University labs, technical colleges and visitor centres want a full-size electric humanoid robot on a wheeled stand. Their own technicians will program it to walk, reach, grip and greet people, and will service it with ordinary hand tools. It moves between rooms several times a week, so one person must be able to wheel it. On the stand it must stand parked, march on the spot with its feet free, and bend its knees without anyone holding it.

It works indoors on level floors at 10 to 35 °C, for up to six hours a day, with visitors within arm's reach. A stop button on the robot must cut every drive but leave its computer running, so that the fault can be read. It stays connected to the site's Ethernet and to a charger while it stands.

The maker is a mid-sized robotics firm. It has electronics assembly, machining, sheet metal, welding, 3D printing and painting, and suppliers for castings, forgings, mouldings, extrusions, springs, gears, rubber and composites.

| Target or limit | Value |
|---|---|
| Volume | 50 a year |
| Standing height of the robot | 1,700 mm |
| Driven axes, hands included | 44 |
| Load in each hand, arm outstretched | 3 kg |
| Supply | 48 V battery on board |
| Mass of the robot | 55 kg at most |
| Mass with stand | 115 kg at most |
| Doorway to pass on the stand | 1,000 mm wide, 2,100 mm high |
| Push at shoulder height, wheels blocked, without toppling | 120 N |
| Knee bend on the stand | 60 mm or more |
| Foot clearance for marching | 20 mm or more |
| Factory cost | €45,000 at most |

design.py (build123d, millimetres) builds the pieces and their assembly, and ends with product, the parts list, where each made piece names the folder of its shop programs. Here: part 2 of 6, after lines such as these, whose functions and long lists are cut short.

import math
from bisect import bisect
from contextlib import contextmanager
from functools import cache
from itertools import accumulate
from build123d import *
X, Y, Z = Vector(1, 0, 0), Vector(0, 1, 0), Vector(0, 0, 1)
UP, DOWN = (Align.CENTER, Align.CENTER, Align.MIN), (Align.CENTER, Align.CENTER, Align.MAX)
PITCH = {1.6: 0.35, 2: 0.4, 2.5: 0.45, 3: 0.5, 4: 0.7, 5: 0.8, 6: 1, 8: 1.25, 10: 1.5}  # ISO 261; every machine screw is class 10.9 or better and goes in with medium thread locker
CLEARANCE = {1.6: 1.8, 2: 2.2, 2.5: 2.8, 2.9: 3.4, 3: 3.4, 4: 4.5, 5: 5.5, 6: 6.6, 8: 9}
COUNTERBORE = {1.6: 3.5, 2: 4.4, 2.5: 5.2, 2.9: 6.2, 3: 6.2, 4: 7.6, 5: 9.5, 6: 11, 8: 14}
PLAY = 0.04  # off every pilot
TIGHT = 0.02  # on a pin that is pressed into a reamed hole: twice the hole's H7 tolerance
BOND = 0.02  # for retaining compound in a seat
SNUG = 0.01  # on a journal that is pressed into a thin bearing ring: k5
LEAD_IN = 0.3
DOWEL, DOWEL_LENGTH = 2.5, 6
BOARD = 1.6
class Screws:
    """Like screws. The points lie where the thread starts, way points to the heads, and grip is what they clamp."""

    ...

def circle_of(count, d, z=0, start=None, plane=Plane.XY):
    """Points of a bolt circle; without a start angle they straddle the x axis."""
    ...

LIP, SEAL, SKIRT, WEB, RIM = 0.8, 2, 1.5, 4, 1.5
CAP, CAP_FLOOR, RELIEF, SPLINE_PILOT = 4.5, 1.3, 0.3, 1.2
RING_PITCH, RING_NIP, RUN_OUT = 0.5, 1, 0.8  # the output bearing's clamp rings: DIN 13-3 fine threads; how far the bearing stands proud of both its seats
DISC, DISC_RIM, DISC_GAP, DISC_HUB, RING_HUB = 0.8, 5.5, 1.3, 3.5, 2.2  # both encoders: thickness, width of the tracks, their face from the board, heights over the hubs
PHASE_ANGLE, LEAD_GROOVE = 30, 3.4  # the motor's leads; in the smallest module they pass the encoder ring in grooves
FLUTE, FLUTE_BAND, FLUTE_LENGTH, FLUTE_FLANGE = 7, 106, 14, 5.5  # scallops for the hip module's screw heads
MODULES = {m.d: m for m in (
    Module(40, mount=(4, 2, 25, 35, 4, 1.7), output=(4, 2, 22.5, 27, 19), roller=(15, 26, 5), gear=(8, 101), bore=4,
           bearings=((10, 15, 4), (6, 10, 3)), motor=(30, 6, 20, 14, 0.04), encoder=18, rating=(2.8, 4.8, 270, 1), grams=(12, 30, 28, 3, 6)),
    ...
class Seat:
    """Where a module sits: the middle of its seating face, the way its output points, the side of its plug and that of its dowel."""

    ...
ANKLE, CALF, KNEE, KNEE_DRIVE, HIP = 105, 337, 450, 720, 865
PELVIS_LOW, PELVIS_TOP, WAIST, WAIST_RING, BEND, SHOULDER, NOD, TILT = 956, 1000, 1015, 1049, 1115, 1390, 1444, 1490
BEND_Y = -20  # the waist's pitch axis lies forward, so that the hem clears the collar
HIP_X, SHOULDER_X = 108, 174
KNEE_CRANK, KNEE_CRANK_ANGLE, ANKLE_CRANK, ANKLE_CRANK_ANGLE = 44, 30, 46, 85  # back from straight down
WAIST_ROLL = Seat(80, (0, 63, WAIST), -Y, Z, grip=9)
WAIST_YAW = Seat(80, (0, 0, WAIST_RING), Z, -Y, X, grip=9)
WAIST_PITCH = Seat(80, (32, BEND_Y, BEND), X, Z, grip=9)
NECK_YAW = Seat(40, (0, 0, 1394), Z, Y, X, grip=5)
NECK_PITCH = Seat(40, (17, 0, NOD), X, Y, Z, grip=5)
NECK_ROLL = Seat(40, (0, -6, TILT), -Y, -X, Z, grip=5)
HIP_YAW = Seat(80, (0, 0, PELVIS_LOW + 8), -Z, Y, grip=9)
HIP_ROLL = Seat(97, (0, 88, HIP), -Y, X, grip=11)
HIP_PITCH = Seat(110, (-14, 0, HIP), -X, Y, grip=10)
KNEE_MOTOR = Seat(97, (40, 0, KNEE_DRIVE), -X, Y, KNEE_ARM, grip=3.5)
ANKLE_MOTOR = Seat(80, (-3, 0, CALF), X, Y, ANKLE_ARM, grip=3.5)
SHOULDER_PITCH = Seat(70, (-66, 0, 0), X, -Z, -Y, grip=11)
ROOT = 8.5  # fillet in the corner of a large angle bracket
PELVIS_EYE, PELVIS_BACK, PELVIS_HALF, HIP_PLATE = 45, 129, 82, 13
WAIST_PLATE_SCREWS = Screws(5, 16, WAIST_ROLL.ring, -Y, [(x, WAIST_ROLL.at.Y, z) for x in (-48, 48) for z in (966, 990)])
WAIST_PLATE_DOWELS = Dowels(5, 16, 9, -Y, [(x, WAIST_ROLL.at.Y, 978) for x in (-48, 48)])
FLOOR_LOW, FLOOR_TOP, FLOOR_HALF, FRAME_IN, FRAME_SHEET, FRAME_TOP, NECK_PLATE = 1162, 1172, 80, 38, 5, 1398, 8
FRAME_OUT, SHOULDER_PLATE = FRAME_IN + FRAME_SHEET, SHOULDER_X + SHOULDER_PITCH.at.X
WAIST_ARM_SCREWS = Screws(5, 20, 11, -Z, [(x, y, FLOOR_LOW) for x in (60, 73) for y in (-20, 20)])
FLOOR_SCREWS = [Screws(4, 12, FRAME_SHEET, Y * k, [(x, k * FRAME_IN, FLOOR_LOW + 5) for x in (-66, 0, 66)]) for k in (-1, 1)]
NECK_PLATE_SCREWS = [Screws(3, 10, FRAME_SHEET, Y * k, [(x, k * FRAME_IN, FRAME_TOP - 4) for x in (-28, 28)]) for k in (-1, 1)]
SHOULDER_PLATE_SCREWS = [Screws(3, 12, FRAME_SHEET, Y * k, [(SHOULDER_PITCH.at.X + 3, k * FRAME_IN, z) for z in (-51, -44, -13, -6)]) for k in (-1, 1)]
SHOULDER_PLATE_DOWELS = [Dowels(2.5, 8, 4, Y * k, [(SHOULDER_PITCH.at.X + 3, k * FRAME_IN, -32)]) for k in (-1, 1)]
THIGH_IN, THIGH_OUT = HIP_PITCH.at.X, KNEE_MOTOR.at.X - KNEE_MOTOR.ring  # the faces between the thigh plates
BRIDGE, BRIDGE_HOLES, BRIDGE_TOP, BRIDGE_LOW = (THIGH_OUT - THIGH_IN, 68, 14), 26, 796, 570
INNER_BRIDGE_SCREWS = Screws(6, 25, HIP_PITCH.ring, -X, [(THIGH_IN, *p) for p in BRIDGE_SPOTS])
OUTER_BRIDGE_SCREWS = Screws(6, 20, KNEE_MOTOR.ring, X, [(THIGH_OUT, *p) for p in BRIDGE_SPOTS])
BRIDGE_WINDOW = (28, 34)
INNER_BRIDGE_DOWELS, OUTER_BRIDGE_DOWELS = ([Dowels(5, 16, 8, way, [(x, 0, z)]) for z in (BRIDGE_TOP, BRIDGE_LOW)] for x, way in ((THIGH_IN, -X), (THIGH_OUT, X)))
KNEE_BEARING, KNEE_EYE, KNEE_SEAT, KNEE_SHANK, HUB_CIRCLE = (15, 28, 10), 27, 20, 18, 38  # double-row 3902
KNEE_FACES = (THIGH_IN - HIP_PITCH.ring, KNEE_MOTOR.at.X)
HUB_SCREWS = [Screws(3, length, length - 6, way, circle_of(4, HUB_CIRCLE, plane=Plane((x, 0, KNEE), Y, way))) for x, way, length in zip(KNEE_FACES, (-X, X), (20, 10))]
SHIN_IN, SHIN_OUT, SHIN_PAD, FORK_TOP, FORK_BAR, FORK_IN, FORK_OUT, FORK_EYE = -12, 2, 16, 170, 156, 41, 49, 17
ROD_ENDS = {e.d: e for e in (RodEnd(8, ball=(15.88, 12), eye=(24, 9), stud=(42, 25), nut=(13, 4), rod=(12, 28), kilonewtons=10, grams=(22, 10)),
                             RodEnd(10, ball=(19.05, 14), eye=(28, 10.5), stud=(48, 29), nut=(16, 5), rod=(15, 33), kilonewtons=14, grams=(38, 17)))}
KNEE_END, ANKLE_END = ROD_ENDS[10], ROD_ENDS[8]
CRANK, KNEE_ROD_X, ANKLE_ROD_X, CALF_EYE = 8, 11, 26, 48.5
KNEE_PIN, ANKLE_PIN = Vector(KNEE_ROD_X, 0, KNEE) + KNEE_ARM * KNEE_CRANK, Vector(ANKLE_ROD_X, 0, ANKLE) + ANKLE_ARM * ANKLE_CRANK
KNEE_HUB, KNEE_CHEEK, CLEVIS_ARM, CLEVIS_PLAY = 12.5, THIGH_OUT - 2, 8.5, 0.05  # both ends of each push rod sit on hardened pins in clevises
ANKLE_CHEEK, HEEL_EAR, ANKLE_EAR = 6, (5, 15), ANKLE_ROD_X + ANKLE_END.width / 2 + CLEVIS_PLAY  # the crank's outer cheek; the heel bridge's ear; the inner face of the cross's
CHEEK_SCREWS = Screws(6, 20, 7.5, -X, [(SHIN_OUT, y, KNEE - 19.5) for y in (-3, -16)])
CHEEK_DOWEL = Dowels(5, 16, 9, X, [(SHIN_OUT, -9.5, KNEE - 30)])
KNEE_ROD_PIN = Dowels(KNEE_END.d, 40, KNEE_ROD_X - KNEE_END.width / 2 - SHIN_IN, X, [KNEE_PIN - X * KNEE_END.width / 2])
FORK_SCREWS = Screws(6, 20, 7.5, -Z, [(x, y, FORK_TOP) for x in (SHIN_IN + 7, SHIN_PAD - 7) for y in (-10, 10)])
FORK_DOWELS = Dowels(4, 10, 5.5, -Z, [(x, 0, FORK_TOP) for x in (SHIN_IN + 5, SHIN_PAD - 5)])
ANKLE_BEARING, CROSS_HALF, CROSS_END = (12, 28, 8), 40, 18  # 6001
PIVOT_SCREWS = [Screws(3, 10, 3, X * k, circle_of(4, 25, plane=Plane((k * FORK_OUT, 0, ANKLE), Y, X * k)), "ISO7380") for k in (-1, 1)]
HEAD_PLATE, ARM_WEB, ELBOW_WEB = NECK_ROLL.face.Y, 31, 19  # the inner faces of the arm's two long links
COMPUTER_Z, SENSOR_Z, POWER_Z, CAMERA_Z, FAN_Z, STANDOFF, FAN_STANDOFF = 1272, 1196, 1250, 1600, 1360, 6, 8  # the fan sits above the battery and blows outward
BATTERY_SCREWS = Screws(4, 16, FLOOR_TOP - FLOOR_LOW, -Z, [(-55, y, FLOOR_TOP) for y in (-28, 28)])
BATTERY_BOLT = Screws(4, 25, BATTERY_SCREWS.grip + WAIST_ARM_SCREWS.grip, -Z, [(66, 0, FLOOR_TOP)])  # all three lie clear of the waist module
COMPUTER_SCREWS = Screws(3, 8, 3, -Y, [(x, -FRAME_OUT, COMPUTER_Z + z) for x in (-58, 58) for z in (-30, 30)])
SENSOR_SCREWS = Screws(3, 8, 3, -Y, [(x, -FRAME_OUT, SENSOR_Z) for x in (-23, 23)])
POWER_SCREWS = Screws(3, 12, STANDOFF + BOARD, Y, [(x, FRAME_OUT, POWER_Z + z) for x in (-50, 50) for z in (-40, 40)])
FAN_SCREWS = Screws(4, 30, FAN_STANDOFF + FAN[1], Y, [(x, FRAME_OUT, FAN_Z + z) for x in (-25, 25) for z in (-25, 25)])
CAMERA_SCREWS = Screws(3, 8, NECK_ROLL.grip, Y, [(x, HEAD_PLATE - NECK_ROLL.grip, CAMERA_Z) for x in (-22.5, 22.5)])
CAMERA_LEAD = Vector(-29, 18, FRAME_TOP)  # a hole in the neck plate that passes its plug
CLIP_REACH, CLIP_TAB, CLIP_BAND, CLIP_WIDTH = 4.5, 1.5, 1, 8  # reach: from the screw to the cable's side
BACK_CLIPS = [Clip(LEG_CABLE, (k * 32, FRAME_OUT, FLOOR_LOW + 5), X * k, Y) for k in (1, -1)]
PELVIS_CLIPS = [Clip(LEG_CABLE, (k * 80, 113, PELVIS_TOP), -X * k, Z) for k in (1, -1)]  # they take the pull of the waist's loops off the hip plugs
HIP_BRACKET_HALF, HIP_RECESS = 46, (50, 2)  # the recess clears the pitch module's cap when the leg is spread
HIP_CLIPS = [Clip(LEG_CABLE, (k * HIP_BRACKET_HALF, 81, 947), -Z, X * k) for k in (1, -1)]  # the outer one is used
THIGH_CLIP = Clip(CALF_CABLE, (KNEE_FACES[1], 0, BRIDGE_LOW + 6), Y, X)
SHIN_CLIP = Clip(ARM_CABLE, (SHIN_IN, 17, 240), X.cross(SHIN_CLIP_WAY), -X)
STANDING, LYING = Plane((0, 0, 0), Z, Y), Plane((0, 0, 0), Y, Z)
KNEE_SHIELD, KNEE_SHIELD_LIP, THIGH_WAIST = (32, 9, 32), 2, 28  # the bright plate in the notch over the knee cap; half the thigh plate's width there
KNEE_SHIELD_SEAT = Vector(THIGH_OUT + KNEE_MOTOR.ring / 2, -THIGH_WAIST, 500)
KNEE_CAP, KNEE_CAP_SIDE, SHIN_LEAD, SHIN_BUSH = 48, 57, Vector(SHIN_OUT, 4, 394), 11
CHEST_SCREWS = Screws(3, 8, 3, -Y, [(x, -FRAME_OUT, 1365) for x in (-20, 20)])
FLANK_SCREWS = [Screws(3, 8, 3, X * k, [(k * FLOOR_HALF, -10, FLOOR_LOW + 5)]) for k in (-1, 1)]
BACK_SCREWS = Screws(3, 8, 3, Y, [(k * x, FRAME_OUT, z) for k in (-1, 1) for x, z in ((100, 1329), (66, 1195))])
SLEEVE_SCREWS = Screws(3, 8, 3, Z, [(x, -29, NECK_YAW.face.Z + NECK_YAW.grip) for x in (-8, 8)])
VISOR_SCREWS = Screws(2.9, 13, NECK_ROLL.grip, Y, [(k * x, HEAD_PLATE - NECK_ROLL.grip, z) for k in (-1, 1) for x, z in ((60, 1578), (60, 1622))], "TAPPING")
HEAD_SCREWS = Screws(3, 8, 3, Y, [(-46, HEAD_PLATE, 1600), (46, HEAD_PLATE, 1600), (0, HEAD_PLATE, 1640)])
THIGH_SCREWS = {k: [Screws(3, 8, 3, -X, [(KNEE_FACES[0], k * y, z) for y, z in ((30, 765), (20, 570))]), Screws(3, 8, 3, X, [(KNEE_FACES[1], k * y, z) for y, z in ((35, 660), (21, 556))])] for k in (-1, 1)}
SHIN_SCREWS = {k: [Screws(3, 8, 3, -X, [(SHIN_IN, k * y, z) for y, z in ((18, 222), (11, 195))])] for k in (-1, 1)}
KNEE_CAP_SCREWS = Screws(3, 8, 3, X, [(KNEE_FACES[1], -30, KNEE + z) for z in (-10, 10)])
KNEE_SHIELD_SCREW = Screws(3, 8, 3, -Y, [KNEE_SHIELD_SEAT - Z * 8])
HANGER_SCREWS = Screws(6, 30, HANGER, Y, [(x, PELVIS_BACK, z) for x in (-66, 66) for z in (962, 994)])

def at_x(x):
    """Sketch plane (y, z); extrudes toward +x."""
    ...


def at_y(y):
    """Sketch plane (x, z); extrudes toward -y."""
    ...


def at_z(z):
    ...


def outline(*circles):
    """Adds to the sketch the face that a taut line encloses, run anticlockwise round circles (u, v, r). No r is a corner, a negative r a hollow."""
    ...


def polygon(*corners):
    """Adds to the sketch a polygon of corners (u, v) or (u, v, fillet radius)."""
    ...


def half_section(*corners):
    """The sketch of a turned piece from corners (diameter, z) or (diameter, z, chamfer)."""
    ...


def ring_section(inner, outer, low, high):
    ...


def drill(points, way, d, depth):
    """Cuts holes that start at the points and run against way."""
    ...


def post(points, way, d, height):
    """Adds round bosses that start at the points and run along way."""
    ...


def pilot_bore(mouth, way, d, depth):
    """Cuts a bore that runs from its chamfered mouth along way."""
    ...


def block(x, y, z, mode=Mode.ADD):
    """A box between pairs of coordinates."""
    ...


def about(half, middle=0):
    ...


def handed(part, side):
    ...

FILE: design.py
def cross_section(x, y0, y1, z0, z1, n, mid, slope, side):
    """The outline across X at x: y0 to y1 wide at height mid, z0 to z1 high. n: 2 an ellipse, 3 full, 6 nearly square; (above, below) if they differ. Both halves lean in from mid by slope, the draft."""
    y, half, edges = (y0 + y1) / 2, (y1 - y0) / 2, []
    for high, power in zip((z1 - mid, z0 - mid), n if isinstance(n, tuple) else (n, n)):
        if abs(high) < 1e-6:
            edges.append(Edge.make_line((x, y1, mid), (x, y0, mid)))
            continue
        lean = min(slope * abs(high), 0.6 * half)
        turns = [k * math.pi / 400 for k in range(401)]
        rise = [abs(math.sin(t)) ** (2 / power) if 0 < k < 400 else 0 for k, t in enumerate(turns)]
        fine = [(x, y + (half - lean * r) * math.copysign(abs(math.cos(t)) ** (2 / power), math.cos(t)), mid + high * r) for t, r in zip(turns, rise)]
        run = [0, *accumulate(map(math.dist, fine, fine[1:]))]
        spots = [(bisect(run, s := run[-1] * k / 12) - 1, s) for k in range(1, 12)]
        points = [fine[0], *(Vector(fine[i]) + (Vector(fine[i + 1]) - fine[i]) * ((s - run[i]) / (run[i + 1] - run[i])) for i, s in spots), fine[-1]]
        ways = [Vector(0, -lean, way * high).normalized() * (run[-1] / 12) for way in (1, -1)]
        edges.append(Edge.make_spline(points, ways, parameters=list(range(13)), scale=False))
    return Wire([edges[side < 0], Edge.make_line((x, y0, mid), (x, y1, mid))] if side else edges)


def rounded(s, depth, how):
    """Rows that close the end s over depth: a "dome", a barrel about "y" or "z" (which narrows at its tip, for draft), or "flat" with an edge of that radius."""
    x, y0, y1, z0, z1, n, mid = s
    y, out = (y0 + y1) / 2, []
    for f in (0.12, 0.2, 0.3, 0.4, 0.5, 0.6, 0.7, 0.8, 0.87, 0.93, 0.97, 0.99, 1):
        fy, fz = {"dome": (f, f), "y": (1, f), "z": (f, 1 - (1 - f) ** 4 * 1.3), "flat": (1, 1)}[how]
        edge = abs(depth) * (1 - f) * (how == "flat")
        out.append((x + depth * (1 - math.sqrt(1 - f * f)), y + (y0 - y) * fy + edge, y + (y1 - y) * fy - edge, mid + (z0 - mid) * fz + edge, mid + (z1 - mid) * fz - edge, n, mid))
    return out


def even(rows):
    """Rows at even steps, on curves that pass through the given ones and never overshoot them: a loft through uneven sections bulges."""
    flat = [(*r[:5], *(r[5] if isinstance(r[5], tuple) else (r[5], r[5])), r[6]) for r in rows]
    steps = [math.hypot(b[0] - a[0], max(abs(v - u) for u, v in zip(a[1:5], b[1:5]))) for a, b in zip(flat, flat[1:])]
    rates = [[(v - u) / h for u, v in zip(a, b)] for a, b, h in zip(flat, flat[1:], steps)]
    slopes = [rates[0], *([2 * p * q / (p + q) if p * q > 0 else 0 for p, q in zip(a, b)] for a, b in zip(rates, rates[1:])), rates[-1]]
    out, count = [], min(max(round(sum(steps) / 15), 20), 40)
    for i in range(count):
        s, k = i * sum(steps) / (count - 1), 0
        while k < len(steps) - 1 and s > steps[k]:
            s, k = s - steps[k], k + 1
        t, h = s / steps[k], steps[k]
        r = [(1 + 2 * t) * (1 - t) ** 2 * a + t * (1 - t) ** 2 * h * p + t * t * (3 - 2 * t) * b + t * t * (t - 1) * h * q for a, b, p, q in zip(flat[k], flat[k + 1], slopes[k], slopes[k + 1])]
        out.append((*r[:5], (r[5], r[6]), r[7]))
    return out


def laid(rows, wall, start, end, past):
    rows = [(*r[:5], r[5] if len(r) > 5 else 2.5, r[6] if len(r) > 6 else (r[3] + r[4]) / 2) for r in rows]
    if wall:
        slope = lambda k, i: (rows[min(k + 1, len(rows) - 1)][i] - rows[max(k - 1, 0)][i]) / (rows[min(k + 1, len(rows) - 1)][0] - rows[max(k - 1, 0)][0])
        rows = [(r[0], *(r[i] + wall * math.hypot(1, slope(k, i)) * (1 if i % 2 else -1) for i in range(1, 5)), *r[5:]) for k, r in enumerate(rows)]
    for way, how in ((1, start), (-1, end)):
        first, rest = (rows[0], rows[1:]) if way > 0 else (rows[-1], rows[-2::-1])
        first = (first[0] + way * (wall if how else -past * bool(wall)), *first[1:])
        rows = ((rounded(first, way * max(how[0] - wall, 1), how[1]) if how else [first]) + rest)[::way]
    return even(rows)


def body(rows, wall=0.0, start=None, end=None, side=0, past=1.0, draft=0, at=STANDING):
    """A smooth solid along X through rows (x, y0, y1, z0, z1, n, mid); n and mid may be left off; mid = z0 (a flat bottom) is for solid bodies with square or dome ends only.
    start, end: (depth, "dome", "y", "z" or "flat") closes that end inside the first or last x, round or with an edge radius, and the next row lies further in than depth; None cuts it square and leaves it open.
    With wall: the room inside, which runs past an open end. side: 1 or -1 gives only what lies above or below mid; a room then reaches 1 past it, so that a half shell is the one less the other. at: where X, Y and Z lie."""
    rows = [(*r[:6], r[6] - side * bool(wall)) for r in laid(rows, wall, start, end, past)]
    near = [(rows[max(k - 1, 0)], rows[min(k + 1, len(rows) - 1)]) for k in range(len(rows))]
    steep = [min(math.hypot(1, max(abs(b[1] - a[1]), abs(b[2] - a[2])) / (b[0] - a[0])), 4) for a, b in near]
    return Solid.make_loft([at * cross_section(*r, math.tan(math.radians(draft)) * s, side) for r, s in zip(rows, steep)])


# ================================================================ Pieces of the joint modules
def make_gear_case(d):
    """Its bearing seat ends short of the outer ring's face, so that the clamp ring bears on the bearing alone."""
    m = MODULES[d]
    seal, seat, nip, pilot = m.neck + 4, m.roller[1] + BOND, m.z_roller + RING_NIP, m.z_roller - m.outer_clamp
    shoulder = [(seal, RELIEF - SKIRT, 0.2), (m.abutment, RELIEF - SKIRT), (m.abutment, -SKIRT)] if m.abutment > seal + 1 else [(seal, -SKIRT, LEAD_IN)]
    with BuildPart() as case:
        revolve(half_section((m.case_pilot, m.z_spline, LEAD_IN), (d, m.z_spline, LEAD_IN), (d, 0, LEAD_IN), (m.nose - PLAY, 0), (m.nose - PLAY, m.nose_height, LEAD_IN),
                             (m.neck + 1, m.nose_height), (m.neck + 1, m.nose_height - LIP), (seal, m.nose_height - LIP), *shoulder, (seat, -SKIRT),
                             (seat, nip, LEAD_IN), (m.case_thread, nip), (m.case_thread, pilot), (m.case_pilot, pilot)), Axis.Z)
        m.mount.clearance()
        m.case_screws.clearance(sunk=-m.z_housing - m.case_screws.grip)
    return case.part


def make_inner_clamp_ring(d):
    """Screws onto the output shaft with thread locker, and clamps the roller bearing's inner ring against its shoulder. A pin spanner turns it"""
    m = MODULES[d]
    rim = max(m.neck - 1, m.shaft_thread + 6)
    with BuildPart() as ring:
        revolve(half_section((m.shaft_thread, -m.inner_clamp), (rim, -m.inner_clamp), (rim, 0, 0.2), (m.shaft_thread, 0)), Axis.Z)
        drill(circle_of(2, (m.shaft_thread + rim) / 2, 0, 0), Z, m.spanner_hole, m.inner_clamp)
    return ring.part


def make_outer_clamp_ring(d):
    """Screws into the gear case likewise, and clamps the outer ring"""
    m = MODULES[d]
    bore = max(m.case_thread - 2 * m.spanner_hole - 6, round(m.gear.pitch_d + 1, 1))
    with BuildPart() as ring:
        revolve(half_section((bore, -m.outer_clamp), (m.case_thread, -m.outer_clamp), (m.case_thread, 0, LEAD_IN), (m.abutment, 0), (bore, (bore - m.abutment) / 2)), Axis.Z)
        drill(circle_of(2, (bore + m.case_thread) / 2, -m.outer_clamp, 0), -Z, m.spanner_hole, m.outer_clamp)
    return ring.part


def make_output_shaft(d):
    """Output flange, bearing seat and the tube that guards the cable; its mouths are chamfered, and rounded by tumbling."""
    m = MODULES[d]
    under, seat, nip, pilot = m.rise - m.plate, m.roller[0] + SNUG, m.z_roller + RING_NIP, m.z_boss - m.gear.boss_height
    centring = [(m.tube, pilot), (m.gear.bore, pilot, LEAD_IN)] if m.gear.bore > m.tube else []
    relief = [(m.shaft_thread, nip - RUN_OUT), (m.shaft_thread - RUN_OUT, nip - RUN_OUT), (m.shaft_thread - RUN_OUT, nip)]
    with BuildPart() as shaft:
        revolve(half_section((m.bore, m.z_tracks, LEAD_IN), (m.tube, m.z_tracks, LEAD_IN), *centring, (m.gear.bore, m.z_boss), (m.shaft_thread, m.z_boss, LEAD_IN), *relief,
                             (seat, nip, LEAD_IN), (seat, -SKIRT), (m.neck, -SKIRT, LEAD_IN), (m.neck, under),
                             (m.flange, under, LEAD_IN), (m.flange, m.rise, LEAD_IN), (m.spigot - PLAY, m.rise), (m.spigot - PLAY, m.rise + 2, LEAD_IN), (m.bore, m.rise + 2, 1)), Axis.Z)
        drill(circle_of(m.out_count, m.out_circle, m.rise), Z, m.out_screw, m.plate)
        drill([(m.out_circle / 2, 0, m.rise)], Z, DOWEL - TIGHT, m.plate)
        m.flex_screws.thread()
        m.flex_dowels.seats()
    return shaft.part


def lead_grooves(m, z, depth):
    """Cuts the ways for the motor's leads into a wall, from z upward."""
    with BuildSketch(at_z(z)) as grooves:
        with PolarLocations(m.lead_radius - LEAD_GROOVE / 2, 3, 180 - PHASE_ANGLE, 3 * PHASE_ANGLE):
            SlotCenterToCenter(LEAD_GROOVE, LEAD_GROOVE)
    extrude(grooves.sketch, amount=depth, mode=Mode.SUBTRACT)


def make_motor_housing(d):
    m = MODULES[d]
    end, seat = m.z_cap - 1, m.z_front + m.front[2]
    flange, band = m.z_housing - FLUTE_FLANGE, m.z_housing - FLUTE_FLANGE - FLUTE_LENGTH
    outside = [(m.body, band), (FLUTE_BAND, band, 1), (FLUTE_BAND, flange), (d, flange, LEAD_IN), (d, m.z_housing, LEAD_IN)] if m.fluted else [(m.body, m.z_housing, LEAD_IN)]
    with BuildPart() as housing:
        revolve(half_section((m.cap, end, 0.2), (m.body, end, 0.2), *outside, (m.roller[1], m.z_housing, LEAD_IN), (m.roller[1], m.z_housing - SKIRT),
                             (m.front[1] - 2, m.z_housing - SKIRT), (m.front[1] - 2, seat), (m.front[1] + BOND, seat), (m.front[1] + BOND, m.z_web, LEAD_IN), (m.stator - 2 * RIM, m.z_web),
                             (m.stator - 2 * RIM, m.z_stack), (m.stator + PLAY, m.z_stack), (m.stator + PLAY, m.z_board, LEAD_IN), (m.cap, m.z_board)), Axis.Z)
        if m.fluted:
            m.mount.clearance()
            with BuildSketch(at_z(flange)):
                with PolarLocations(m.mount.points[0].length + FLUTE / 2, len(m.mount.points), 180 / len(m.mount.points)):
                    SlotCenterToCenter(FLUTE, FLUTE)
            extrude(amount=-FLUTE_LENGTH, mode=Mode.SUBTRACT)
        else:
            m.mount.thread()
        m.case_screws.thread()
        m.cap_screws.thread()
        if m.grooved:
            lead_grooves(m, m.z_board, m.z_stack - m.stack - m.z_board)
    return housing.part


def make_rotor_shaft(d):
    """Its journal ends short of the wave generator, which so holds spacer and front bearing against the shoulder."""
    m = MODULES[d]
    nose, cam, journal, face = m.z_spline - RELIEF, m.front[0] - 1 - BOND, m.front[0] + SNUG, m.z_front - 1
    rear, seat, collar = m.rear[1] + BOND, m.z_rear + m.rear[2], max(m.carrier + 3, m.rotor_ring + 1.5)
    end, stop = m.z_tracks + DISC + 0.4, m.z_tracks + RING_HUB
    if m.ring_sunk:
        socket = m.rotor_ring + 2 * DISC_RIM + PLAY
        room, tail = socket - PLAY - 1.5, [(socket, stop), (socket, end, 0.2), (collar, end, 0.2)]
    else:
        room, tail = min(m.carrier - 5, m.rotor_ring - 3), [(m.rotor_ring - PLAY, end, 0.2), (m.rotor_ring - PLAY, stop), (collar, stop, 0.2)]
    hollow = [(rear, m.z_rear, LEAD_IN), (room, m.z_rear), (room, tail[0][1])] if room > rear else [(rear, end, 0.2)]
    with BuildPart() as shaft:
        revolve(half_section(*tail, (collar, m.z_magnet), (m.carrier - PLAY, m.z_magnet), (m.carrier - PLAY, face, LEAD_IN), (m.front[0] + 2, face), (m.front[0] + 2, m.z_front),
                             (journal, m.z_front), (journal, m.z_housing - RELIEF, 0.2), (cam, m.z_housing - RELIEF), (cam, nose, LEAD_IN), (m.tube + 1, nose),
                             (m.tube + 1, seat + 0.5), (m.rear[1] - 1.5, seat + 0.5), (m.rear[1] - 1.5, seat), (rear, seat), *hollow), Axis.Z)
    return shaft.part


def make_rotor_spacer(bore):
    """Passes the wave generator's thrust to the front bearing's inner ring"""
    with BuildPart() as spacer:
        revolve(half_section((bore + PLAY, 0), (bore + 2, 0), (bore + 2, SKIRT + LIP, 0.1), (bore + PLAY, SKIRT + LIP, 0.1)), Axis.Z)
    return spacer.part


def make_module_cap(d):
    """Clamps the drive board by its rim; its hole keeps clear of the cable that leaves the shaft."""
    m = MODULES[d]
    end = m.z_cap - CAP
    with BuildPart() as cap:
        revolve(half_section((m.bore + 4, end), (m.cap - PLAY, end, LEAD_IN), (m.cap - PLAY, m.z_cap, 0.2), (m.stator, m.z_cap), (m.stator, end + CAP_FLOOR), (m.bore + 4, end + CAP_FLOOR)), Axis.Z)
        m.cap_screws.clearance()
        if m.grooved:
            lead_grooves(m, m.z_cap, -2)
        with BuildSketch(at_z(end)):
            with Locations((m.plug_at, 0)):
                RectangleRounded(m.plug.width + m.plug.step.X + 1, m.plug.length + m.plug.step.Y + 1, 1.6)
        extrude(amount=CAP_FLOOR, mode=Mode.SUBTRACT)
    return cap.part


def make_drive_board(d):
    """Its top looks to the cap; three notches key it on the cap screws. The sockets' pins end flush with its underside, where the encoder tracks pass."""
    m = MODULES[d]
    with BuildPart() as board:
        with BuildSketch():
            Circle(m.cap / 2 - 0.15)
            Circle(m.bore / 2 + 0.25, mode=Mode.SUBTRACT)
            with PolarLocations(math.hypot(m.cap_screws.points[0].X, m.cap_screws.points[0].Y) + 2, 3):
                SlotCenterToCenter(4, CLEARANCE[m.cap_screws.d], mode=Mode.SUBTRACT)
        extrude(amount=BOARD)
        drill([socket + (*p, BOARD) for socket in m.sockets for p in m.plug.power], Z, m.plug.pin, BOARD)
        drill([(p.X, p.Y, BOARD) for p in m.phase_pads], Z, m.lead_hole, BOARD)
    return board.part


def make_board_plug(size):
    """Socket and plug as one"""
    with BuildPart() as plug:
        Box(*size, align=UP)
        chamfer(plug.edges().filter_by(Axis.Z).group_by(Axis.Y)[0], 1)
    return plug.part


def make_roller_ring(size, outer):
    """One ring of a crossed roller bearing; the rollers are the ridge on the inner ring"""
    bore, outside, width = size
    track, middle, roller = (bore + outside) / 2 + (0.1 if outer else -0.1), width / 2, width / 4
    back = outside if outer else bore
    with BuildPart() as ring:
        revolve(half_section((back, 0, LEAD_IN), (track, 0), (track, middle - roller), (track + 2 * roller, middle), (track, middle + roller), (track, width), (back, width, LEAD_IN)), Axis.Z)
    return ring.part


def make_ball_ring(size, outer):
    """One ring of a thin ball bearing"""
    bore, outside, width = size
    track, back = (bore + outside) / 2 + (0.05 if outer else -0.05), outside if outer else bore
    with BuildPart() as ring:
        revolve(half_section((back, 0, 0.2), (track, 0), (track, width), (back, width, 0.2)), Axis.Z)
    return ring.part


def make_lip_seal(d):
    """Drawn free: the shaft spreads its lip by a seventh of the section."""
    m = MODULES[d]
    with BuildPart() as seal:
        revolve(half_section((m.neck + 4, 0, LEAD_IN), (m.neck + 1.5, 0), (m.neck - 0.6, -1.2), (m.neck - 0.6, -1.6), (m.neck + 2.6, -0.8), (m.neck + 2.6, -SEAL), (m.neck + 4, -SEAL)), Axis.Z)
    return seal.part


def make_circular_spline(d):
    m = MODULES[d]
    front, back, high, low = m.case_pilot - PLAY, m.roller[1] - PLAY, m.z_spline + SPLINE_PILOT, m.z_housing - SPLINE_PILOT
    with BuildPart() as spline:
        revolve(half_section((m.gear.pitch_d + 1.6, high), (front, high, LEAD_IN), (front, m.z_spline), (d, m.z_spline), (d, m.z_housing), (back, m.z_housing), (back, low, LEAD_IN),
                             (m.gear.pitch_d, low), (m.gear.pitch_d, m.z_spline), (m.gear.pitch_d + 1.6, m.z_spline)), Axis.Z)
        m.mount.clearance()
        m.case_screws.clearance()
    return spline.part


def make_flexspline(d):
    m, g = MODULES[d], MODULES[d].gear
    cup, floor, inside = g.pitch_d - 0.2, m.z_boss - 0.7, m.z_boss - g.boss_height
    with BuildPart() as spline:
        revolve(half_section((g.bore + BOND, m.z_boss, 0.2), (g.boss, m.z_boss), (g.boss, floor), (cup, floor), (cup, m.z_housing), (cup - 0.8, m.z_housing), (cup - 0.8, floor - 0.4),
                             (g.boss, floor - 0.4), (g.boss, inside), (g.bore + BOND, inside)), Axis.Z)  # cup and diaphragm are thinner than drawn
        m.flex_screws.clearance()
        m.flex_dowels.holes(g.boss_height, room=2 * PLAY)  # its bore alone centres it; the dowels back up the screws' grip at peak torque
    return spline.part


def make_wave_generator(d):
    m = MODULES[d]
    front, race = m.z_spline - RELIEF, m.gear.pitch_d - 1.2
    with BuildPart() as cam:
        revolve(half_section((m.front[0] - 1, m.z_housing, 0.2), (race, m.z_housing), (race, front), (0.92 * race, front), (0.92 * race, front - 1), (0.8 * race, front - 1), (0.8 * race, front), (m.front[0] - 1, front)), Axis.Z)
    return cam.part


def make_stator(d):
    m = MODULES[d]
    low, outer, inner = m.z_stack - m.stack, m.stator - 2 * RIM - 1, m.gap + 1
    with BuildPart() as stator:
        revolve(ring_section(inner, outer, low - m.winding, m.z_stack + m.winding), Axis.Z)
        with PolarLocations(m.stator / 2, 12, 15):
            Box(m.stator / 2, 1, 4 * d, mode=Mode.SUBTRACT)  # between the coils
        revolve(half_section((m.gap, low), (m.stator, low), (m.stator, m.z_stack, LEAD_IN), (m.gap, m.z_stack)), Axis.Z)
    return stator.part


def make_rotor(d):
    m = MODULES[d]
    with BuildPart() as rotor:
        revolve(half_section((m.carrier, m.z_magnet, LEAD_IN), (m.gap - 1.2, m.z_magnet), (m.gap - 1.2, m.z_stack + 0.5), (m.carrier, m.z_stack + 0.5)), Axis.Z)
    return rotor.part


def make_encoder_disc(bore, height, hub_outside=False):
    """Two multipole magnet tracks on the face of a steel flange, which screens them from the motor behind it."""
    rim = bore + 2 * DISC_RIM
    hub = [(rim, height, 0.2), (rim - 1.6, height), (rim - 1.6, DISC), (bore, DISC)] if hub_outside else [(rim, DISC), (bore + 1.6, DISC), (bore + 1.6, height), (bore, height, 0.2)]
    with BuildPart() as disc:
        revolve(half_section((bore, 0), (rim, 0), *hub), Axis.Z)
    return disc.part


# ================================================================ Standard parts
def make_screw(kind, d, length):
    head, height, key = {"ISO4762": {1.6: (3, 1.6, 1.5), 2: (3.8, 2, 1.5), 2.5: (4.5, 2.5, 2), 3: (5.5, 3, 2.5), 4: (7, 4, 3), 5: (8.5, 5, 4), 6: (10, 6, 5), 8: (13, 8, 6)},
                         "ISO7380": {3: (5.7, 1.65, 2), 5: (9.5, 2.75, 3), 6: (10.5, 3.3, 4), 8: (14, 4.4, 5), 10: (17.5, 5.5, 6)}, "ISO10642": {5: (11.2, 0, 3)}, "TAPPING": {2.9: (5.5, 2.4, 2)}}[kind][d]
    crown = {"ISO4762": [(d, 0), (head, 0), (head, height)], "ISO10642": [(d, (d - head) / 2), (head, 0)]}.get(kind, [(d, 0), (head, 0), (head, 0.3 * height), (0.55 * head, height)])
    with BuildPart() as screw:
        revolve(half_section((0, -length), (d, -length), *crown, (0, height)), Axis.Z)
        with BuildSketch(at_z(height)):
            RegularPolygon(key / 2, 6, major_radius=False)
        extrude(amount=-0.4 * d, mode=Mode.SUBTRACT)
    return screw.part


def make_pin(d, length):
    with BuildPart() as pin:
        Cylinder(d / 2, length, align=UP)
    return pin.part


def make_pull_dowel(d, length):
    with BuildPart() as pin:
        Cylinder(d / 2, length, align=UP)
        drill([(0, 0, length)], Z, 5, 12)  # tapped for the puller
    return pin.part


def make_sleeve(bore, outside, length):
    with BuildPart() as sleeve:
        revolve(ring_section(bore, outside, 0, length), Axis.Z)
    return sleeve.part


def make_nut(d, across, height):
    with BuildPart() as nut:
        with BuildSketch():
            RegularPolygon(across / 2, 6, major_radius=False)
            Circle(d / 2, mode=Mode.SUBTRACT)
        extrude(amount=height)
    return nut.part


def make_rod_end_body(d):
    e = ROD_ENDS[d]
    root, pitch = -(e.ball + e.eye) / 4, PITCH[d]
    with BuildPart() as end:
        Cylinder(e.eye / 2, e.eye_width, rotation=(90, 0, 0))
        fillet(end.edges().filter_by(GeomType.CIRCLE), 0.15 * e.eye_width)
        revolve(half_section((0, root), (d + 1.3, root), (d + 1, -e.eye / 2 - pitch), (d, e.thread - e.reach), (d, -e.reach, 0.7 * pitch), (0, -e.reach)), Axis.Z)
        Sphere(e.ball / 2 + 0.03, mode=Mode.SUBTRACT)
    return end.part


def make_rod_end_ball(d):
    e = ROD_ENDS[d]
    with BuildPart() as ball:
        Sphere(e.ball / 2)
        Box(e.ball, e.width, e.ball, mode=Mode.INTERSECT)
        Cylinder(d / 2, e.width, rotation=(90, 0, 0), mode=Mode.SUBTRACT)
    return ball.part


def make_clip(d):
    """Drawn shut, with both legs as one"""
    eye = CLIP_REACH + d / 2
    with BuildPart() as clip:
        with BuildSketch(at_y(0)):
            polygon((-4, 0), (eye, 0), (eye, CLIP_TAB), (-4, CLIP_TAB))
            with Locations((eye, d / 2 + CLIP_BAND)):
                Circle(d / 2 + CLIP_BAND)
                Circle(d / 2, mode=Mode.SUBTRACT)
        extrude(amount=CLIP_WIDTH / 2, both=True)
        drill([(0, 0, CLIP_TAB)], Z, CLEARANCE[3], CLIP_TAB)
    return clip.part


# ================================================================ Pelvis, waist, torso and neck
def make_pelvis():
    inner, bar = HIP_X - PELVIS_EYE, WAIST_ROLL.at.Y
    with BuildPart() as pelvis:
        with BuildSketch(at_z(PELVIS_LOW)):
            outline((HIP_X, 0, PELVIS_EYE), (PELVIS_HALF - 6, PELVIS_BACK - 10, 10), (6 - PELVIS_HALF, PELVIS_BACK - 10, 10), (-HIP_X, 0, PELVIS_EYE), (7.5 - inner, bar - 7.5, -7.5), (inner - 7.5, bar - 7.5, -7.5))
        extrude(amount=PELVIS_TOP - PELVIS_LOW)
        block(about(41.5), (bar, PELVIS_BACK), (WAIST - 42, PELVIS_TOP), Mode.SUBTRACT)  # saddle under the waist roll module
        with BuildSketch(at_z(PELVIS_LOW)):  # windows for weight and cables
            for k in (-1, 1):
                polygon((k * 50, 80, 9), (k * 76, 72, 9), (k * 78, 46, 9), (k * 124, 50, 9), (k * 90, 106, 9), (k * 50, 106, 9))
            polygon((-33, 73, 9), (33, 73, 9), (33, 119, 9), (-33, 119, 9))
        extrude(amount=PELVIS_TOP - PELVIS_LOW, mode=Mode.SUBTRACT)
        for k in (-1, 1):
            seat = Seat(HIP_YAW.module.d, HIP_YAW.at + X * k * HIP_X, -Z, Y, grip=HIP_YAW.grip)
            drill([seat.at], -Z, seat.module.d + 1, PELVIS_TOP - seat.at.Z)
            seat.housing_holes()
        WAIST_PLATE_SCREWS.thread()
        WAIST_PLATE_DOWELS.seats()
        HANGER_SCREWS.thread()
        for clip in PELVIS_CLIPS:
            clip.screw.thread()
    return pelvis.part


def make_waist_plate():
    with BuildPart() as plate:
        with BuildSketch(at_y(WAIST_ROLL.at.Y)):
            outline((-51, PELVIS_LOW + 4, 4), (51, PELVIS_LOW + 4, 4), (51, PELVIS_TOP - 4, 4), (0, WAIST, WAIST_ROLL.eye), (-51, PELVIS_TOP - 4, 4))
        extrude(amount=WAIST_ROLL.ring)
        WAIST_ROLL.housing_holes()
        WAIST_PLATE_SCREWS.clearance()
        WAIST_PLATE_DOWELS.holes(WAIST_ROLL.ring)
    return plate.part


def make_waist_collar():
    """On the waist roll output; carries the yaw module."""
    back, top, half = WAIST_ROLL.face.Y, WAIST_RING + WAIST_YAW.ring, WAIST_ROLL.disc
    with BuildPart() as collar:
        with BuildSketch(at_y(back)):
            outline((0, WAIST, half), (half, top), (-half, top))
        extrude(amount=WAIST_ROLL.grip)
        with BuildSketch(at_z(WAIST_RING)):
            outline((0, 0, WAIST_YAW.eye), (half, back - WAIST_ROLL.grip), (half, back), (-half, back), (-half, back - WAIST_ROLL.grip))
        extrude(amount=WAIST_YAW.ring)
        WAIST_ROLL.output_holes()
        WAIST_YAW.housing_holes()
    return collar.part


def foot(radius, inner, outer, half, blend=5.5):
    """Adds to the sketch a disc with a tongue along x, which is parallel from inner to outer."""
    outline((0, 0, radius), (inner, -half - blend, -blend), (outer, -half), (outer, half), (inner, half + blend, -blend))


def make_waist_bracket():
    """A disc on the yaw output, and a cheek that leans forward to carry the pitch module"""
    low, half, out = WAIST_YAW.face.Z, WAIST_YAW.disc, WAIST_PITCH.at.X + WAIST_PITCH.ring
    with BuildPart() as bracket:
        with BuildSketch(at_z(low)):
            outline((0, 0, half), (WAIST_PITCH.at.X, -27), (out, -27), (out, half))
        extrude(amount=WAIST_YAW.grip)
        with BuildSketch(at_x(WAIST_PITCH.at.X)):
            outline((-27, low), (half, low), (half, low + WAIST_YAW.grip), (BEND_Y, BEND, WAIST_PITCH.eye), (-27 - ROOT, low + ROOT, -ROOT))
        extrude(amount=WAIST_PITCH.ring)
        WAIST_YAW.output_holes()
        WAIST_PITCH.housing_holes()
    return bracket.part


def make_waist_arm():
    face, half, under = WAIST_PITCH.face.X, WAIST_PITCH.disc, FLOOR_LOW - WAIST_ARM_SCREWS.grip
    with BuildPart() as arm:
        with BuildSketch(at_x(face)):
            outline((BEND_Y, BEND, half), (half, under), (half, FLOOR_LOW), (-half, FLOOR_LOW))
        extrude(amount=WAIST_PITCH.grip)
        block((face, FLOOR_HALF), about(half), (under, FLOOR_LOW))
        WAIST_PITCH.output_holes()
        WAIST_ARM_SCREWS.clearance()
        BATTERY_BOLT.clearance()
    return arm.part


def make_torso_floor():
    with BuildPart() as floor:
        block(about(FLOOR_HALF), about(FRAME_IN), (FLOOR_LOW, FLOOR_TOP))
        with BuildSketch(at_z(FLOOR_LOW)):
            with Locations((-40, 0), (14, 0)):
                RectangleRounded(44, 38, 9)
        extrude(amount=FLOOR_TOP - FLOOR_LOW, mode=Mode.SUBTRACT)
        WAIST_ARM_SCREWS.thread(FLOOR_TOP - FLOOR_LOW)
        BATTERY_SCREWS.clearance()
        BATTERY_BOLT.clearance()
        for screws in FLOOR_SCREWS + FLANK_SCREWS:
            screws.thread()
    return floor.part


def make_torso_plate(side):
    """The openwork front (-1) or back (1) of the torso frame"""
    wide, which = SHOULDER_PLATE + SHOULDER_PITCH.ring + 2, side > 0
    with BuildPart() as plate:
        with BuildSketch(at_y(side * FRAME_IN)):
            polygon((4 - FLOOR_HALF, FLOOR_LOW - 2, 4), (FLOOR_HALF - 4, FLOOR_LOW - 2, 4), (wide, 1330, 20), (wide, FRAME_TOP, 8), (-wide, FRAME_TOP, 8), (-wide, 1330, 20))
        extrude(amount=-side * FRAME_SHEET)
        with BuildSketch(at_y(side * FRAME_IN)):
            for k in (-1, 1):
                polygon((k * 68, 1212, 4), (k * 79, 1212, 4), (k * 100, 1322, 6), (k * 68, 1322, 6))
                polygon((k * 44, 1336, 6), (k * 100, 1336, 6), (k * 100, 1384, 6), (k * 34, 1384, 6))
            if side > 0:
                polygon((-40, 1190, 8), (40, 1190, 8), (40, 1306, 8), (-40, 1306, 8))
                with Locations((0, FAN_Z)):  # for the fan, and below it for the leads
                    Circle(27)
                    RectangleRounded(38, 36, 4, align=(Align.CENTER, Align.MAX))
            else:
                polygon((-44, 1250, 8), (44, 1250, 8), (26, 1354, 8), (-26, 1354, 8))
        extrude(amount=-side * FRAME_SHEET, mode=Mode.SUBTRACT)
        FLOOR_SCREWS[which].clearance()
        NECK_PLATE_SCREWS[which].clearance()
        for row, d in ((SHOULDER_PLATE_SCREWS[which], CLEARANCE[3]), (SHOULDER_PLATE_DOWELS[which], SHOULDER_PLATE_DOWELS[which].d + PLAY / 2)):
            drill([(k * (SHOULDER_X + p.X), side * FRAME_OUT, SHOULDER + p.Z) for k in (-1, 1) for p in row.points], Y * side, d, FRAME_SHEET)
        for screws in (POWER_SCREWS, FAN_SCREWS, BACK_SCREWS, *(clip.screw for clip in BACK_CLIPS)) if side > 0 else (COMPUTER_SCREWS, SENSOR_SCREWS, CHEST_SCREWS):
            screws.thread(FRAME_SHEET)
    return plate.part


def make_shoulder_plate():
    with BuildPart() as plate:
        with BuildSketch(at_x(SHOULDER_PITCH.at.X)):
            outline((-FRAME_IN, -56), (FRAME_IN, -56), (FRAME_IN, 4), (0, 0, SHOULDER_PITCH.eye), (-FRAME_IN, 4))
        extrude(amount=SHOULDER_PITCH.ring)
        SHOULDER_PITCH.housing_holes()
        for screws, pins in zip(SHOULDER_PLATE_SCREWS, SHOULDER_PLATE_DOWELS):
            screws.thread()
            pins.seats()
    return plate.part


def make_neck_plate():
    with BuildPart() as plate:
        block(about(38), about(FRAME_IN), (FRAME_TOP - NECK_PLATE, FRAME_TOP))
        drill([NECK_YAW.at], Z, NECK_YAW.module.d + 1, NECK_PLATE)
        NECK_YAW.housing_holes()
        drill([CAMERA_LEAD], Z, 9, NECK_PLATE)
        for screws in NECK_PLATE_SCREWS:
            screws.thread()
    return plate.part


def make_neck_bracket():
    low, half, inner, out, tab = NECK_YAW.face.Z, NECK_PITCH.eye, NECK_PITCH.at.X, NECK_PITCH.at.X + NECK_PITCH.ring, SLEEVE_SCREWS.points[0].Y
    with BuildPart() as bracket:
        with BuildSketch(at_z(low)):
            outline((0, 0, NECK_YAW.disc), (5 - NECK_YAW.disc, tab, 5), (inner - 5, tab, 5), (inner, -half), (out, -half), (out, half), (inner, half))
        extrude(amount=NECK_YAW.grip)
        with BuildSketch(at_x(inner)):
            outline((-half, low), (half, low), (0, NOD, half))
        extrude(amount=NECK_PITCH.ring)
        NECK_YAW.output_holes()
        NECK_PITCH.housing_holes()
        SLEEVE_SCREWS.thread(NECK_YAW.grip)
    return bracket.part


def make_neck_link():
    face, front = NECK_PITCH.face.X, NECK_ROLL.at.Y - NECK_ROLL.ring
    out, low = face + NECK_PITCH.grip, TILT - NECK_ROLL.eye
    with BuildPart() as link:
        with BuildSketch(at_x(face)):
            outline((0, NOD, NECK_PITCH.disc), (0, TILT + 4, 6), (front, TILT + 10), (front, low))
        extrude(amount=NECK_PITCH.grip)
        with BuildSketch(at_y(NECK_ROLL.at.Y)):
            outline((0, TILT, NECK_ROLL.eye), (face - 3.2, low - 3.2, -3.2), (face, low - 4), (out, low - 4), (out, TILT + 10))
        extrude(amount=NECK_ROLL.ring)
        NECK_PITCH.output_holes()
        NECK_ROLL.housing_holes()
    return link.part


def make_head_plate():
    with BuildPart() as plate:
        with BuildSketch(at_y(HEAD_PLATE)):
            outline((0, TILT, NECK_ROLL.disc + 1), (60, 1578, 6), (60, 1622, 6), (0, 1640, 7), (-60, 1622, 6), (-60, 1578, 6))
        extrude(amount=NECK_ROLL.grip)
        with BuildSketch(at_y(HEAD_PLATE)):
            with Locations((0, 1582), (0, 1618)):
                SlotOverall(76, 20)
            polygon((0, TILT + 26, 8.5), (32, 1564, 8.5), (-32, 1564, 8.5))
        extrude(amount=NECK_ROLL.grip, mode=Mode.SUBTRACT)
        NECK_ROLL.output_holes()
        CAMERA_SCREWS.clearance()
        VISOR_SCREWS.clearance()
        HEAD_SCREWS.thread(NECK_ROLL.grip)
    return plate.part

# ================================================================ Legs
def make_hip_bracket():
    """Hangs on the hip yaw output and carries the roll module behind the hip."""
    top, back, half, wide = HIP_YAW.face.Z, HIP_ROLL.at.Y, HIP_YAW.disc + 2, HIP_BRACKET_HALF
    under, front = top - HIP_PLATE, back - HIP_ROLL.ring
    with BuildPart() as bracket:
        with BuildSketch(at_z(under)):
            outline((0, 0, half), (wide, front - ROOT), (wide, back), (-wide, back), (-wide, front - ROOT))
        extrude(amount=top - under)
        with BuildSketch(at_y(back)):
            outline((0, HIP, HIP_ROLL.eye), (wide, under - 2 * ROOT), (wide, top), (-wide, top), (-wide, under - 2 * ROOT))
        extrude(amount=HIP_ROLL.ring)
        fillet(bracket.edges().filter_by(Axis.X).sort_by_distance((0, front, under))[0], ROOT)
        HIP_YAW.output_holes(sunk=top - under - HIP_YAW.grip)
        drill([(0, 0, under)], -Z, *HIP_RECESS)
        HIP_ROLL.housing_holes()
        for clip in HIP_CLIPS:
            clip.screw.thread()
    return bracket.part


def make_hip_yoke():
    """Joins the outputs of the hip's roll and pitch modules."""
    back, inner, half = HIP_ROLL.face.Y, HIP_PITCH.face.X - HIP_PITCH.grip, HIP_ROLL.disc
    with BuildPart() as yoke:
        with BuildSketch(at_y(back)):
            outline((0, HIP, half), (inner, HIP + half), (inner, HIP - half))
        extrude(amount=HIP_ROLL.grip)
        with BuildSketch(at_x(inner)):
            outline((0, HIP, half), (back, HIP - half), (back, HIP + half))
        extrude(amount=HIP_PITCH.grip)
        fillet(yoke.edges().filter_by(Axis.Z).sort_by_distance((HIP_PITCH.face.X, back - HIP_ROLL.grip, HIP))[0], ROOT)
        HIP_ROLL.output_holes()
        HIP_PITCH.output_holes()
    return yoke.part


def make_thigh_frame():
    """The inner thigh plate, from the ring round the hip module to the knee."""
    with BuildPart() as frame:
        with BuildSketch(at_x(KNEE_FACES[0])):
            outline((0, KNEE, KNEE_EYE), (0, 750, 40), (52, 799, -18), (0, HIP, HIP_PITCH.eye), (-52, 799, -18), (0, 750, 40))
        extrude(amount=HIP_PITCH.ring)
        with BuildSketch(at_x(KNEE_FACES[0])):
            outline((0, 712, 22), (0, 755, 21))
            outline((0, 630, 19), (0, 660, 20))
        extrude(amount=HIP_PITCH.ring, mode=Mode.SUBTRACT)
        HIP_PITCH.housing_holes()
        pilot_bore((KNEE_FACES[0], 0, KNEE), X, KNEE_BEARING[1] + BOND, HIP_PITCH.ring)
        INNER_BRIDGE_SCREWS.clearance()
        for pins in INNER_BRIDGE_DOWELS:
            pins.holes(HIP_PITCH.ring)
        for screws in (HUB_SCREWS[0], THIGH_SCREWS[-1][0], THIGH_SCREWS[1][0]):
            screws.thread()
    return frame.part


def make_thigh_plate():
    """The outer thigh plate, which carries the knee module."""
    with BuildPart() as plate:
        with BuildSketch(at_x(THIGH_OUT)):
            edge = [(THIGH_WAIST + 10, 482, -10), (THIGH_WAIST + 50, 530, -50), (0, KNEE_DRIVE, KNEE_MOTOR.eye), (32, BRIDGE_TOP + 3, 4)]
            outline((0, KNEE, 37), *edge, *((-y, z, r) for y, z, r in edge[::-1]))
        extrude(amount=KNEE_MOTOR.ring)
        with BuildSketch(at_x(THIGH_OUT)):
            outline((0, 630, 20), (0, 638, 24))
            outline((0, 500, 10), (0, 516, 13))
        extrude(amount=KNEE_MOTOR.ring, mode=Mode.SUBTRACT)
        KNEE_MOTOR.housing_holes()
        pilot_bore((KNEE_FACES[1], 0, KNEE), -X, KNEE_BEARING[1] + BOND, KNEE_MOTOR.ring)
        OUTER_BRIDGE_SCREWS.clearance()
        for pins in OUTER_BRIDGE_DOWELS:
            pins.holes(KNEE_MOTOR.ring)
        for screws in (HUB_SCREWS[1], THIGH_SCREWS[-1][1], THIGH_SCREWS[1][1], THIGH_CLIP.screw):
            screws.thread(KNEE_MOTOR.ring)
        drill([(p.X, k * p.Y, p.Z) for p in KNEE_CAP_SCREWS.points for k in (-1, 1)], X, KNEE_CAP_SCREWS.d, KNEE_MOTOR.ring)
        for k in (-1, 1):
            Screws(KNEE_SHIELD_SCREW.d, KNEE_SHIELD_SCREW.length, KNEE_SHIELD_SCREW.grip, Y * k, [(p.X, k * THIGH_WAIST, p.Z) for p in KNEE_SHIELD_SCREW.points]).thread()
    return plate.part


def make_knee_shield():
    """Shuts the notch over the knee cap."""
    (wide, thick, high), screw = KNEE_SHIELD, KNEE_SHIELD_SCREW
    with BuildPart() as shield:
        with BuildSketch(at_y(KNEE_SHIELD_LIP)):
            RectangleRounded(wide, high, 3)
        extrude(amount=thick)
        block(about(KNEE_MOTOR.ring / 2 + 0.1), (0, thick), about(high), Mode.SUBTRACT)  # it straddles the thigh plate's edge
        with Locations(Plane(screw.points[0] - KNEE_SHIELD_SEAT + Y * (KNEE_SHIELD_LIP - thick), z_dir=-Y)):
            CounterBoreHole(CLEARANCE[screw.d] / 2, COUNTERBORE[screw.d] / 2, thick - KNEE_SHIELD_LIP - screw.grip)
    return shield.part


def make_thigh_bridge():
    with BuildPart() as bridge:
        with BuildSketch():
            Rectangle(*BRIDGE[:2])
            RectangleRounded(*BRIDGE_WINDOW, 8.5, mode=Mode.SUBTRACT)
        extrude(amount=BRIDGE[2] / 2, both=True)
        for k in (-1, 1):
            Screws(6, INNER_BRIDGE_SCREWS.length, INNER_BRIDGE_SCREWS.grip, X * k, [(k * BRIDGE[0] / 2, y, 0) for y in about(BRIDGE_HOLES)]).thread()
            drill([X * k * BRIDGE[0] / 2], X * k, INNER_BRIDGE_DOWELS[0].d - TIGHT, (BRIDGE[0] - BRIDGE_WINDOW[0]) / 2)
    return bridge.part


def make_knee_axle():
    """Along z, which is the leg's x"""
    low, high, journal, width = KNEE_FACES[0] + 1, KNEE_FACES[1] - 1, KNEE_BEARING[0], KNEE_BEARING[2]
    with BuildPart() as axle:
        revolve(half_section((0, low), (journal, low, 0.5), (journal, low + width), (KNEE_SHANK, low + width), (KNEE_SHANK, SHIN_IN - 2), (24, SHIN_IN - 2, LEAD_IN), (24, SHIN_IN), (KNEE_SEAT + 2 * TIGHT, SHIN_IN),
                             (KNEE_SEAT + 2 * TIGHT, SHIN_OUT, 0.5), (KNEE_SHANK - PLAY, SHIN_OUT), (KNEE_SHANK - PLAY, high - width, LEAD_IN), (journal, high - width), (journal, high, 0.5), (0, high)), Axis.Z)
    return axle.part


def make_knee_hub(which):
    """The inner (0) or outer (1) lid that holds a knee bearing, with a pilot in its bore."""
    height = HUB_SCREWS[which].grip
    with BuildPart() as hub:
        revolve(half_section((0, height), (24, height), (24, -1), (KNEE_BEARING[1] - PLAY, -1, LEAD_IN), (KNEE_BEARING[1] - PLAY, 0), (48, 0, LEAD_IN), (48, height, 1), (30, height), (30, height + 3, 1), (0, height + 3)), Axis.Z)
        drill(circle_of(4, HUB_CIRCLE, height), Z, CLEARANCE[3], height)
    return hub.part


def make_crank(seat, radius, end, rod_x, cheek, throat):
    """The disc on a module's output, with a clevis along x for the rod end's pin; its gap begins at throat"""
    own = Seat(seat.module.d, (0, 0, -seat.module.rise), Z, X, grip=seat.grip)
    low, high = about(end.width / 2 + CLEVIS_PLAY, abs(seat.face.X - rod_x))
    floor, top, blend = CRANK / 2, round(high) + cheek, 7.5
    with BuildPart() as arm:
        with BuildSketch():
            outline((0, 0, own.disc + 1), (radius, 0, end.d + 2))
        extrude(amount=CRANK)
        own.output_holes(sunk=CRANK - own.grip)
        with BuildSketch(at_z(floor)):
            outline((0, 0, KNEE_HUB), (KNEE_HUB, -CLEVIS_ARM - blend, -blend), (radius, 0, CLEVIS_ARM), (KNEE_HUB, CLEVIS_ARM + blend, -blend))
        extrude(amount=top - floor)
        with BuildSketch(at_y(0)):
            polygon((throat, low, 5.2), (2 * radius, low), (2 * radius, high), (throat, high, 5.2))
        extrude(amount=KNEE_HUB, both=True, mode=Mode.SUBTRACT)
        drill([X * seat.module.out_circle / 2], -Z, DOWEL + PLAY / 2, low)
        drill([(radius, 0, top)], Z, end.d - TIGHT, top)
    return arm.part


def make_knee_crank():
    return make_crank(KNEE_MOTOR, KNEE_CRANK, KNEE_END, KNEE_ROD_X, CRANK, throat=8)


def make_knee_cheek(side):
    """Sleeves the knee axle up to its outer bearing, and carries the far end of the rod's pin"""
    ball = KNEE_PIN + X * (KNEE_END.width / 2 + 0.1)
    web = [(0, KNEE, KNEE_HUB), *((p.Y, p.Z, 7) for p in (CHEEK_SCREWS.points[1], *CHEEK_DOWEL.points))]
    with BuildPart() as cheek:
        with BuildSketch(at_x(KNEE_CHEEK)):
            outline(*web)
        extrude(amount=SHIN_OUT - KNEE_CHEEK)
        with BuildSketch(at_x(KNEE_CHEEK)):
            outline(*web, (KNEE_PIN.Y, KNEE_PIN.Z, KNEE_END.d))
        extrude(amount=ball.X + 1.4 - KNEE_CHEEK)
        post([ball], X, KNEE_END.d + 5, 2)
        pilot_bore((SHIN_OUT, 0, KNEE), X, KNEE_SHANK, KNEE_CHEEK - SHIN_OUT)
        KNEE_ROD_PIN.holes(KNEE_ROD_PIN.length)
        CHEEK_DOWEL.holes(KNEE_CHEEK - SHIN_OUT)
        CHEEK_SCREWS.thread()
    return handed(cheek.part, side)


def make_ankle_crank():
    return make_crank(ANKLE_MOTOR, ANKLE_CRANK, ANKLE_END, ANKLE_ROD_X, ANKLE_CHEEK, throat=18)


def make_push_rod(centres, d):
    end = ROD_ENDS[d]
    length = centres - 2 * end.gap
    with BuildPart() as rod:
        revolve(half_section((0, 0), (end.rod, 0, 0.5), (end.rod, length, 0.5), (0, length)), Axis.Z)
        for z, way in ((0, -Z), (length, Z)):
            Screws(d, end.reach, end.gap, way, [(0, 0, z)]).thread()
    return rod.part


def make_shin_frame(side):
    with BuildPart() as frame:
        with BuildSketch(at_x(SHIN_IN)):
            outline((-FORK_EYE, FORK_TOP), (FORK_EYE, FORK_TOP), (41.5, 262, -16), (0, CALF, CALF_EYE), (KNEE_PIN.Y, KNEE_PIN.Z, 13), (0, KNEE, 20), (0, CALF, CALF_EYE), (-41.5, 262, -16))
        extrude(amount=SHIN_OUT - SHIN_IN)
        with BuildSketch(at_x(SHIN_IN)):
            outline((0, 232, 9), (0, 268, 12))
        extrude(amount=SHIN_OUT - SHIN_IN, mode=Mode.SUBTRACT)
        post([ANKLE_MOTOR.at], X, 2 * CALF_EYE - 1, ANKLE_MOTOR.ring)
        drill([ANKLE_MOTOR.at], X, ANKLE_MOTOR.module.d + 1, ANKLE_MOTOR.at.X - SHIN_IN)
        with BuildSketch(at_x(SHIN_OUT)):  # pad for the ankle fork
            outline((-FORK_EYE, FORK_TOP), (FORK_EYE, FORK_TOP), (0, FORK_TOP + 24, FORK_EYE))
        extrude(amount=SHIN_PAD - SHIN_OUT)
        post(KNEE_ROD_PIN.points, -X, KNEE_END.d + 5, KNEE_ROD_PIN.points[0].X - SHIN_OUT)
        KNEE_ROD_PIN.seats(KNEE_ROD_PIN.deep)
        CHEEK_DOWEL.seats(SHIN_OUT - SHIN_IN)
        CHEEK_SCREWS.clearance(sunk=SHIN_OUT - SHIN_IN - CHEEK_SCREWS.grip)
        FORK_DOWELS.seats()
        pilot_bore((SHIN_IN, 0, KNEE), X, KNEE_SEAT, SHIN_OUT - SHIN_IN)
        drill([SHIN_LEAD], X, SHIN_BUSH, SHIN_OUT - SHIN_IN)  # way for the cable
        ANKLE_MOTOR.housing_holes()
        for screws in (FORK_SCREWS, *SHIN_SCREWS[-1], *SHIN_SCREWS[1], SHIN_CLIP.screw):
            screws.thread()
    return handed(frame.part, side)


def make_ankle_fork():
    low = ANKLE - FORK_EYE
    with BuildPart() as fork:
        with BuildSketch(at_y(0)):
            right = [(FORK_OUT, low), (FORK_OUT, FORK_BAR - 4), (FORK_OUT - 14, FORK_TOP)]
            polygon(*right, *((-x, z) for x, z in right[::-1]), (-FORK_IN, low), (-FORK_IN, FORK_BAR, 14), (FORK_IN, FORK_BAR, 14), (FORK_IN, low))
        extrude(amount=FORK_EYE, both=True)
        with BuildSketch(at_x(0)):
            outline((0, ANKLE, FORK_EYE), (FORK_EYE, FORK_TOP), (-FORK_EYE, FORK_TOP))
        extrude(amount=FORK_OUT, both=True, mode=Mode.INTERSECT)
        for screws in PIVOT_SCREWS:
            pilot_bore(screws.way * FORK_OUT + Z * ANKLE, -screws.way, 15, FORK_OUT - FORK_IN)
            screws.thread(FORK_OUT - FORK_IN)
        FORK_SCREWS.clearance(sunk=FORK_TOP - FORK_BAR - FORK_SCREWS.grip)
        FORK_DOWELS.holes(FORK_TOP - FORK_BAR)
    return fork.part


def make_ankle_pivot():
    """Its journal slides into the bearing and is set with retaining compound: no anvil reaches a ring that sits in the cross."""
    shoulder, flange = CROSS_HALF - FORK_OUT, PIVOT_SCREWS[0].grip
    end, journal = shoulder - ANKLE_BEARING[2] + 0.5, ANKLE_BEARING[0] - BOND
    with BuildPart() as pivot:
        revolve(half_section((0, end), (journal, end, 0.5), (journal, shoulder), (15 - PLAY, shoulder, LEAD_IN), (15 - PLAY, 0), (32, 0), (32, flange, 0.5), (0, flange)), Axis.Z)
        drill(circle_of(4, 25, flange), Z, CLEARANCE[3], flange)
    return pivot.part
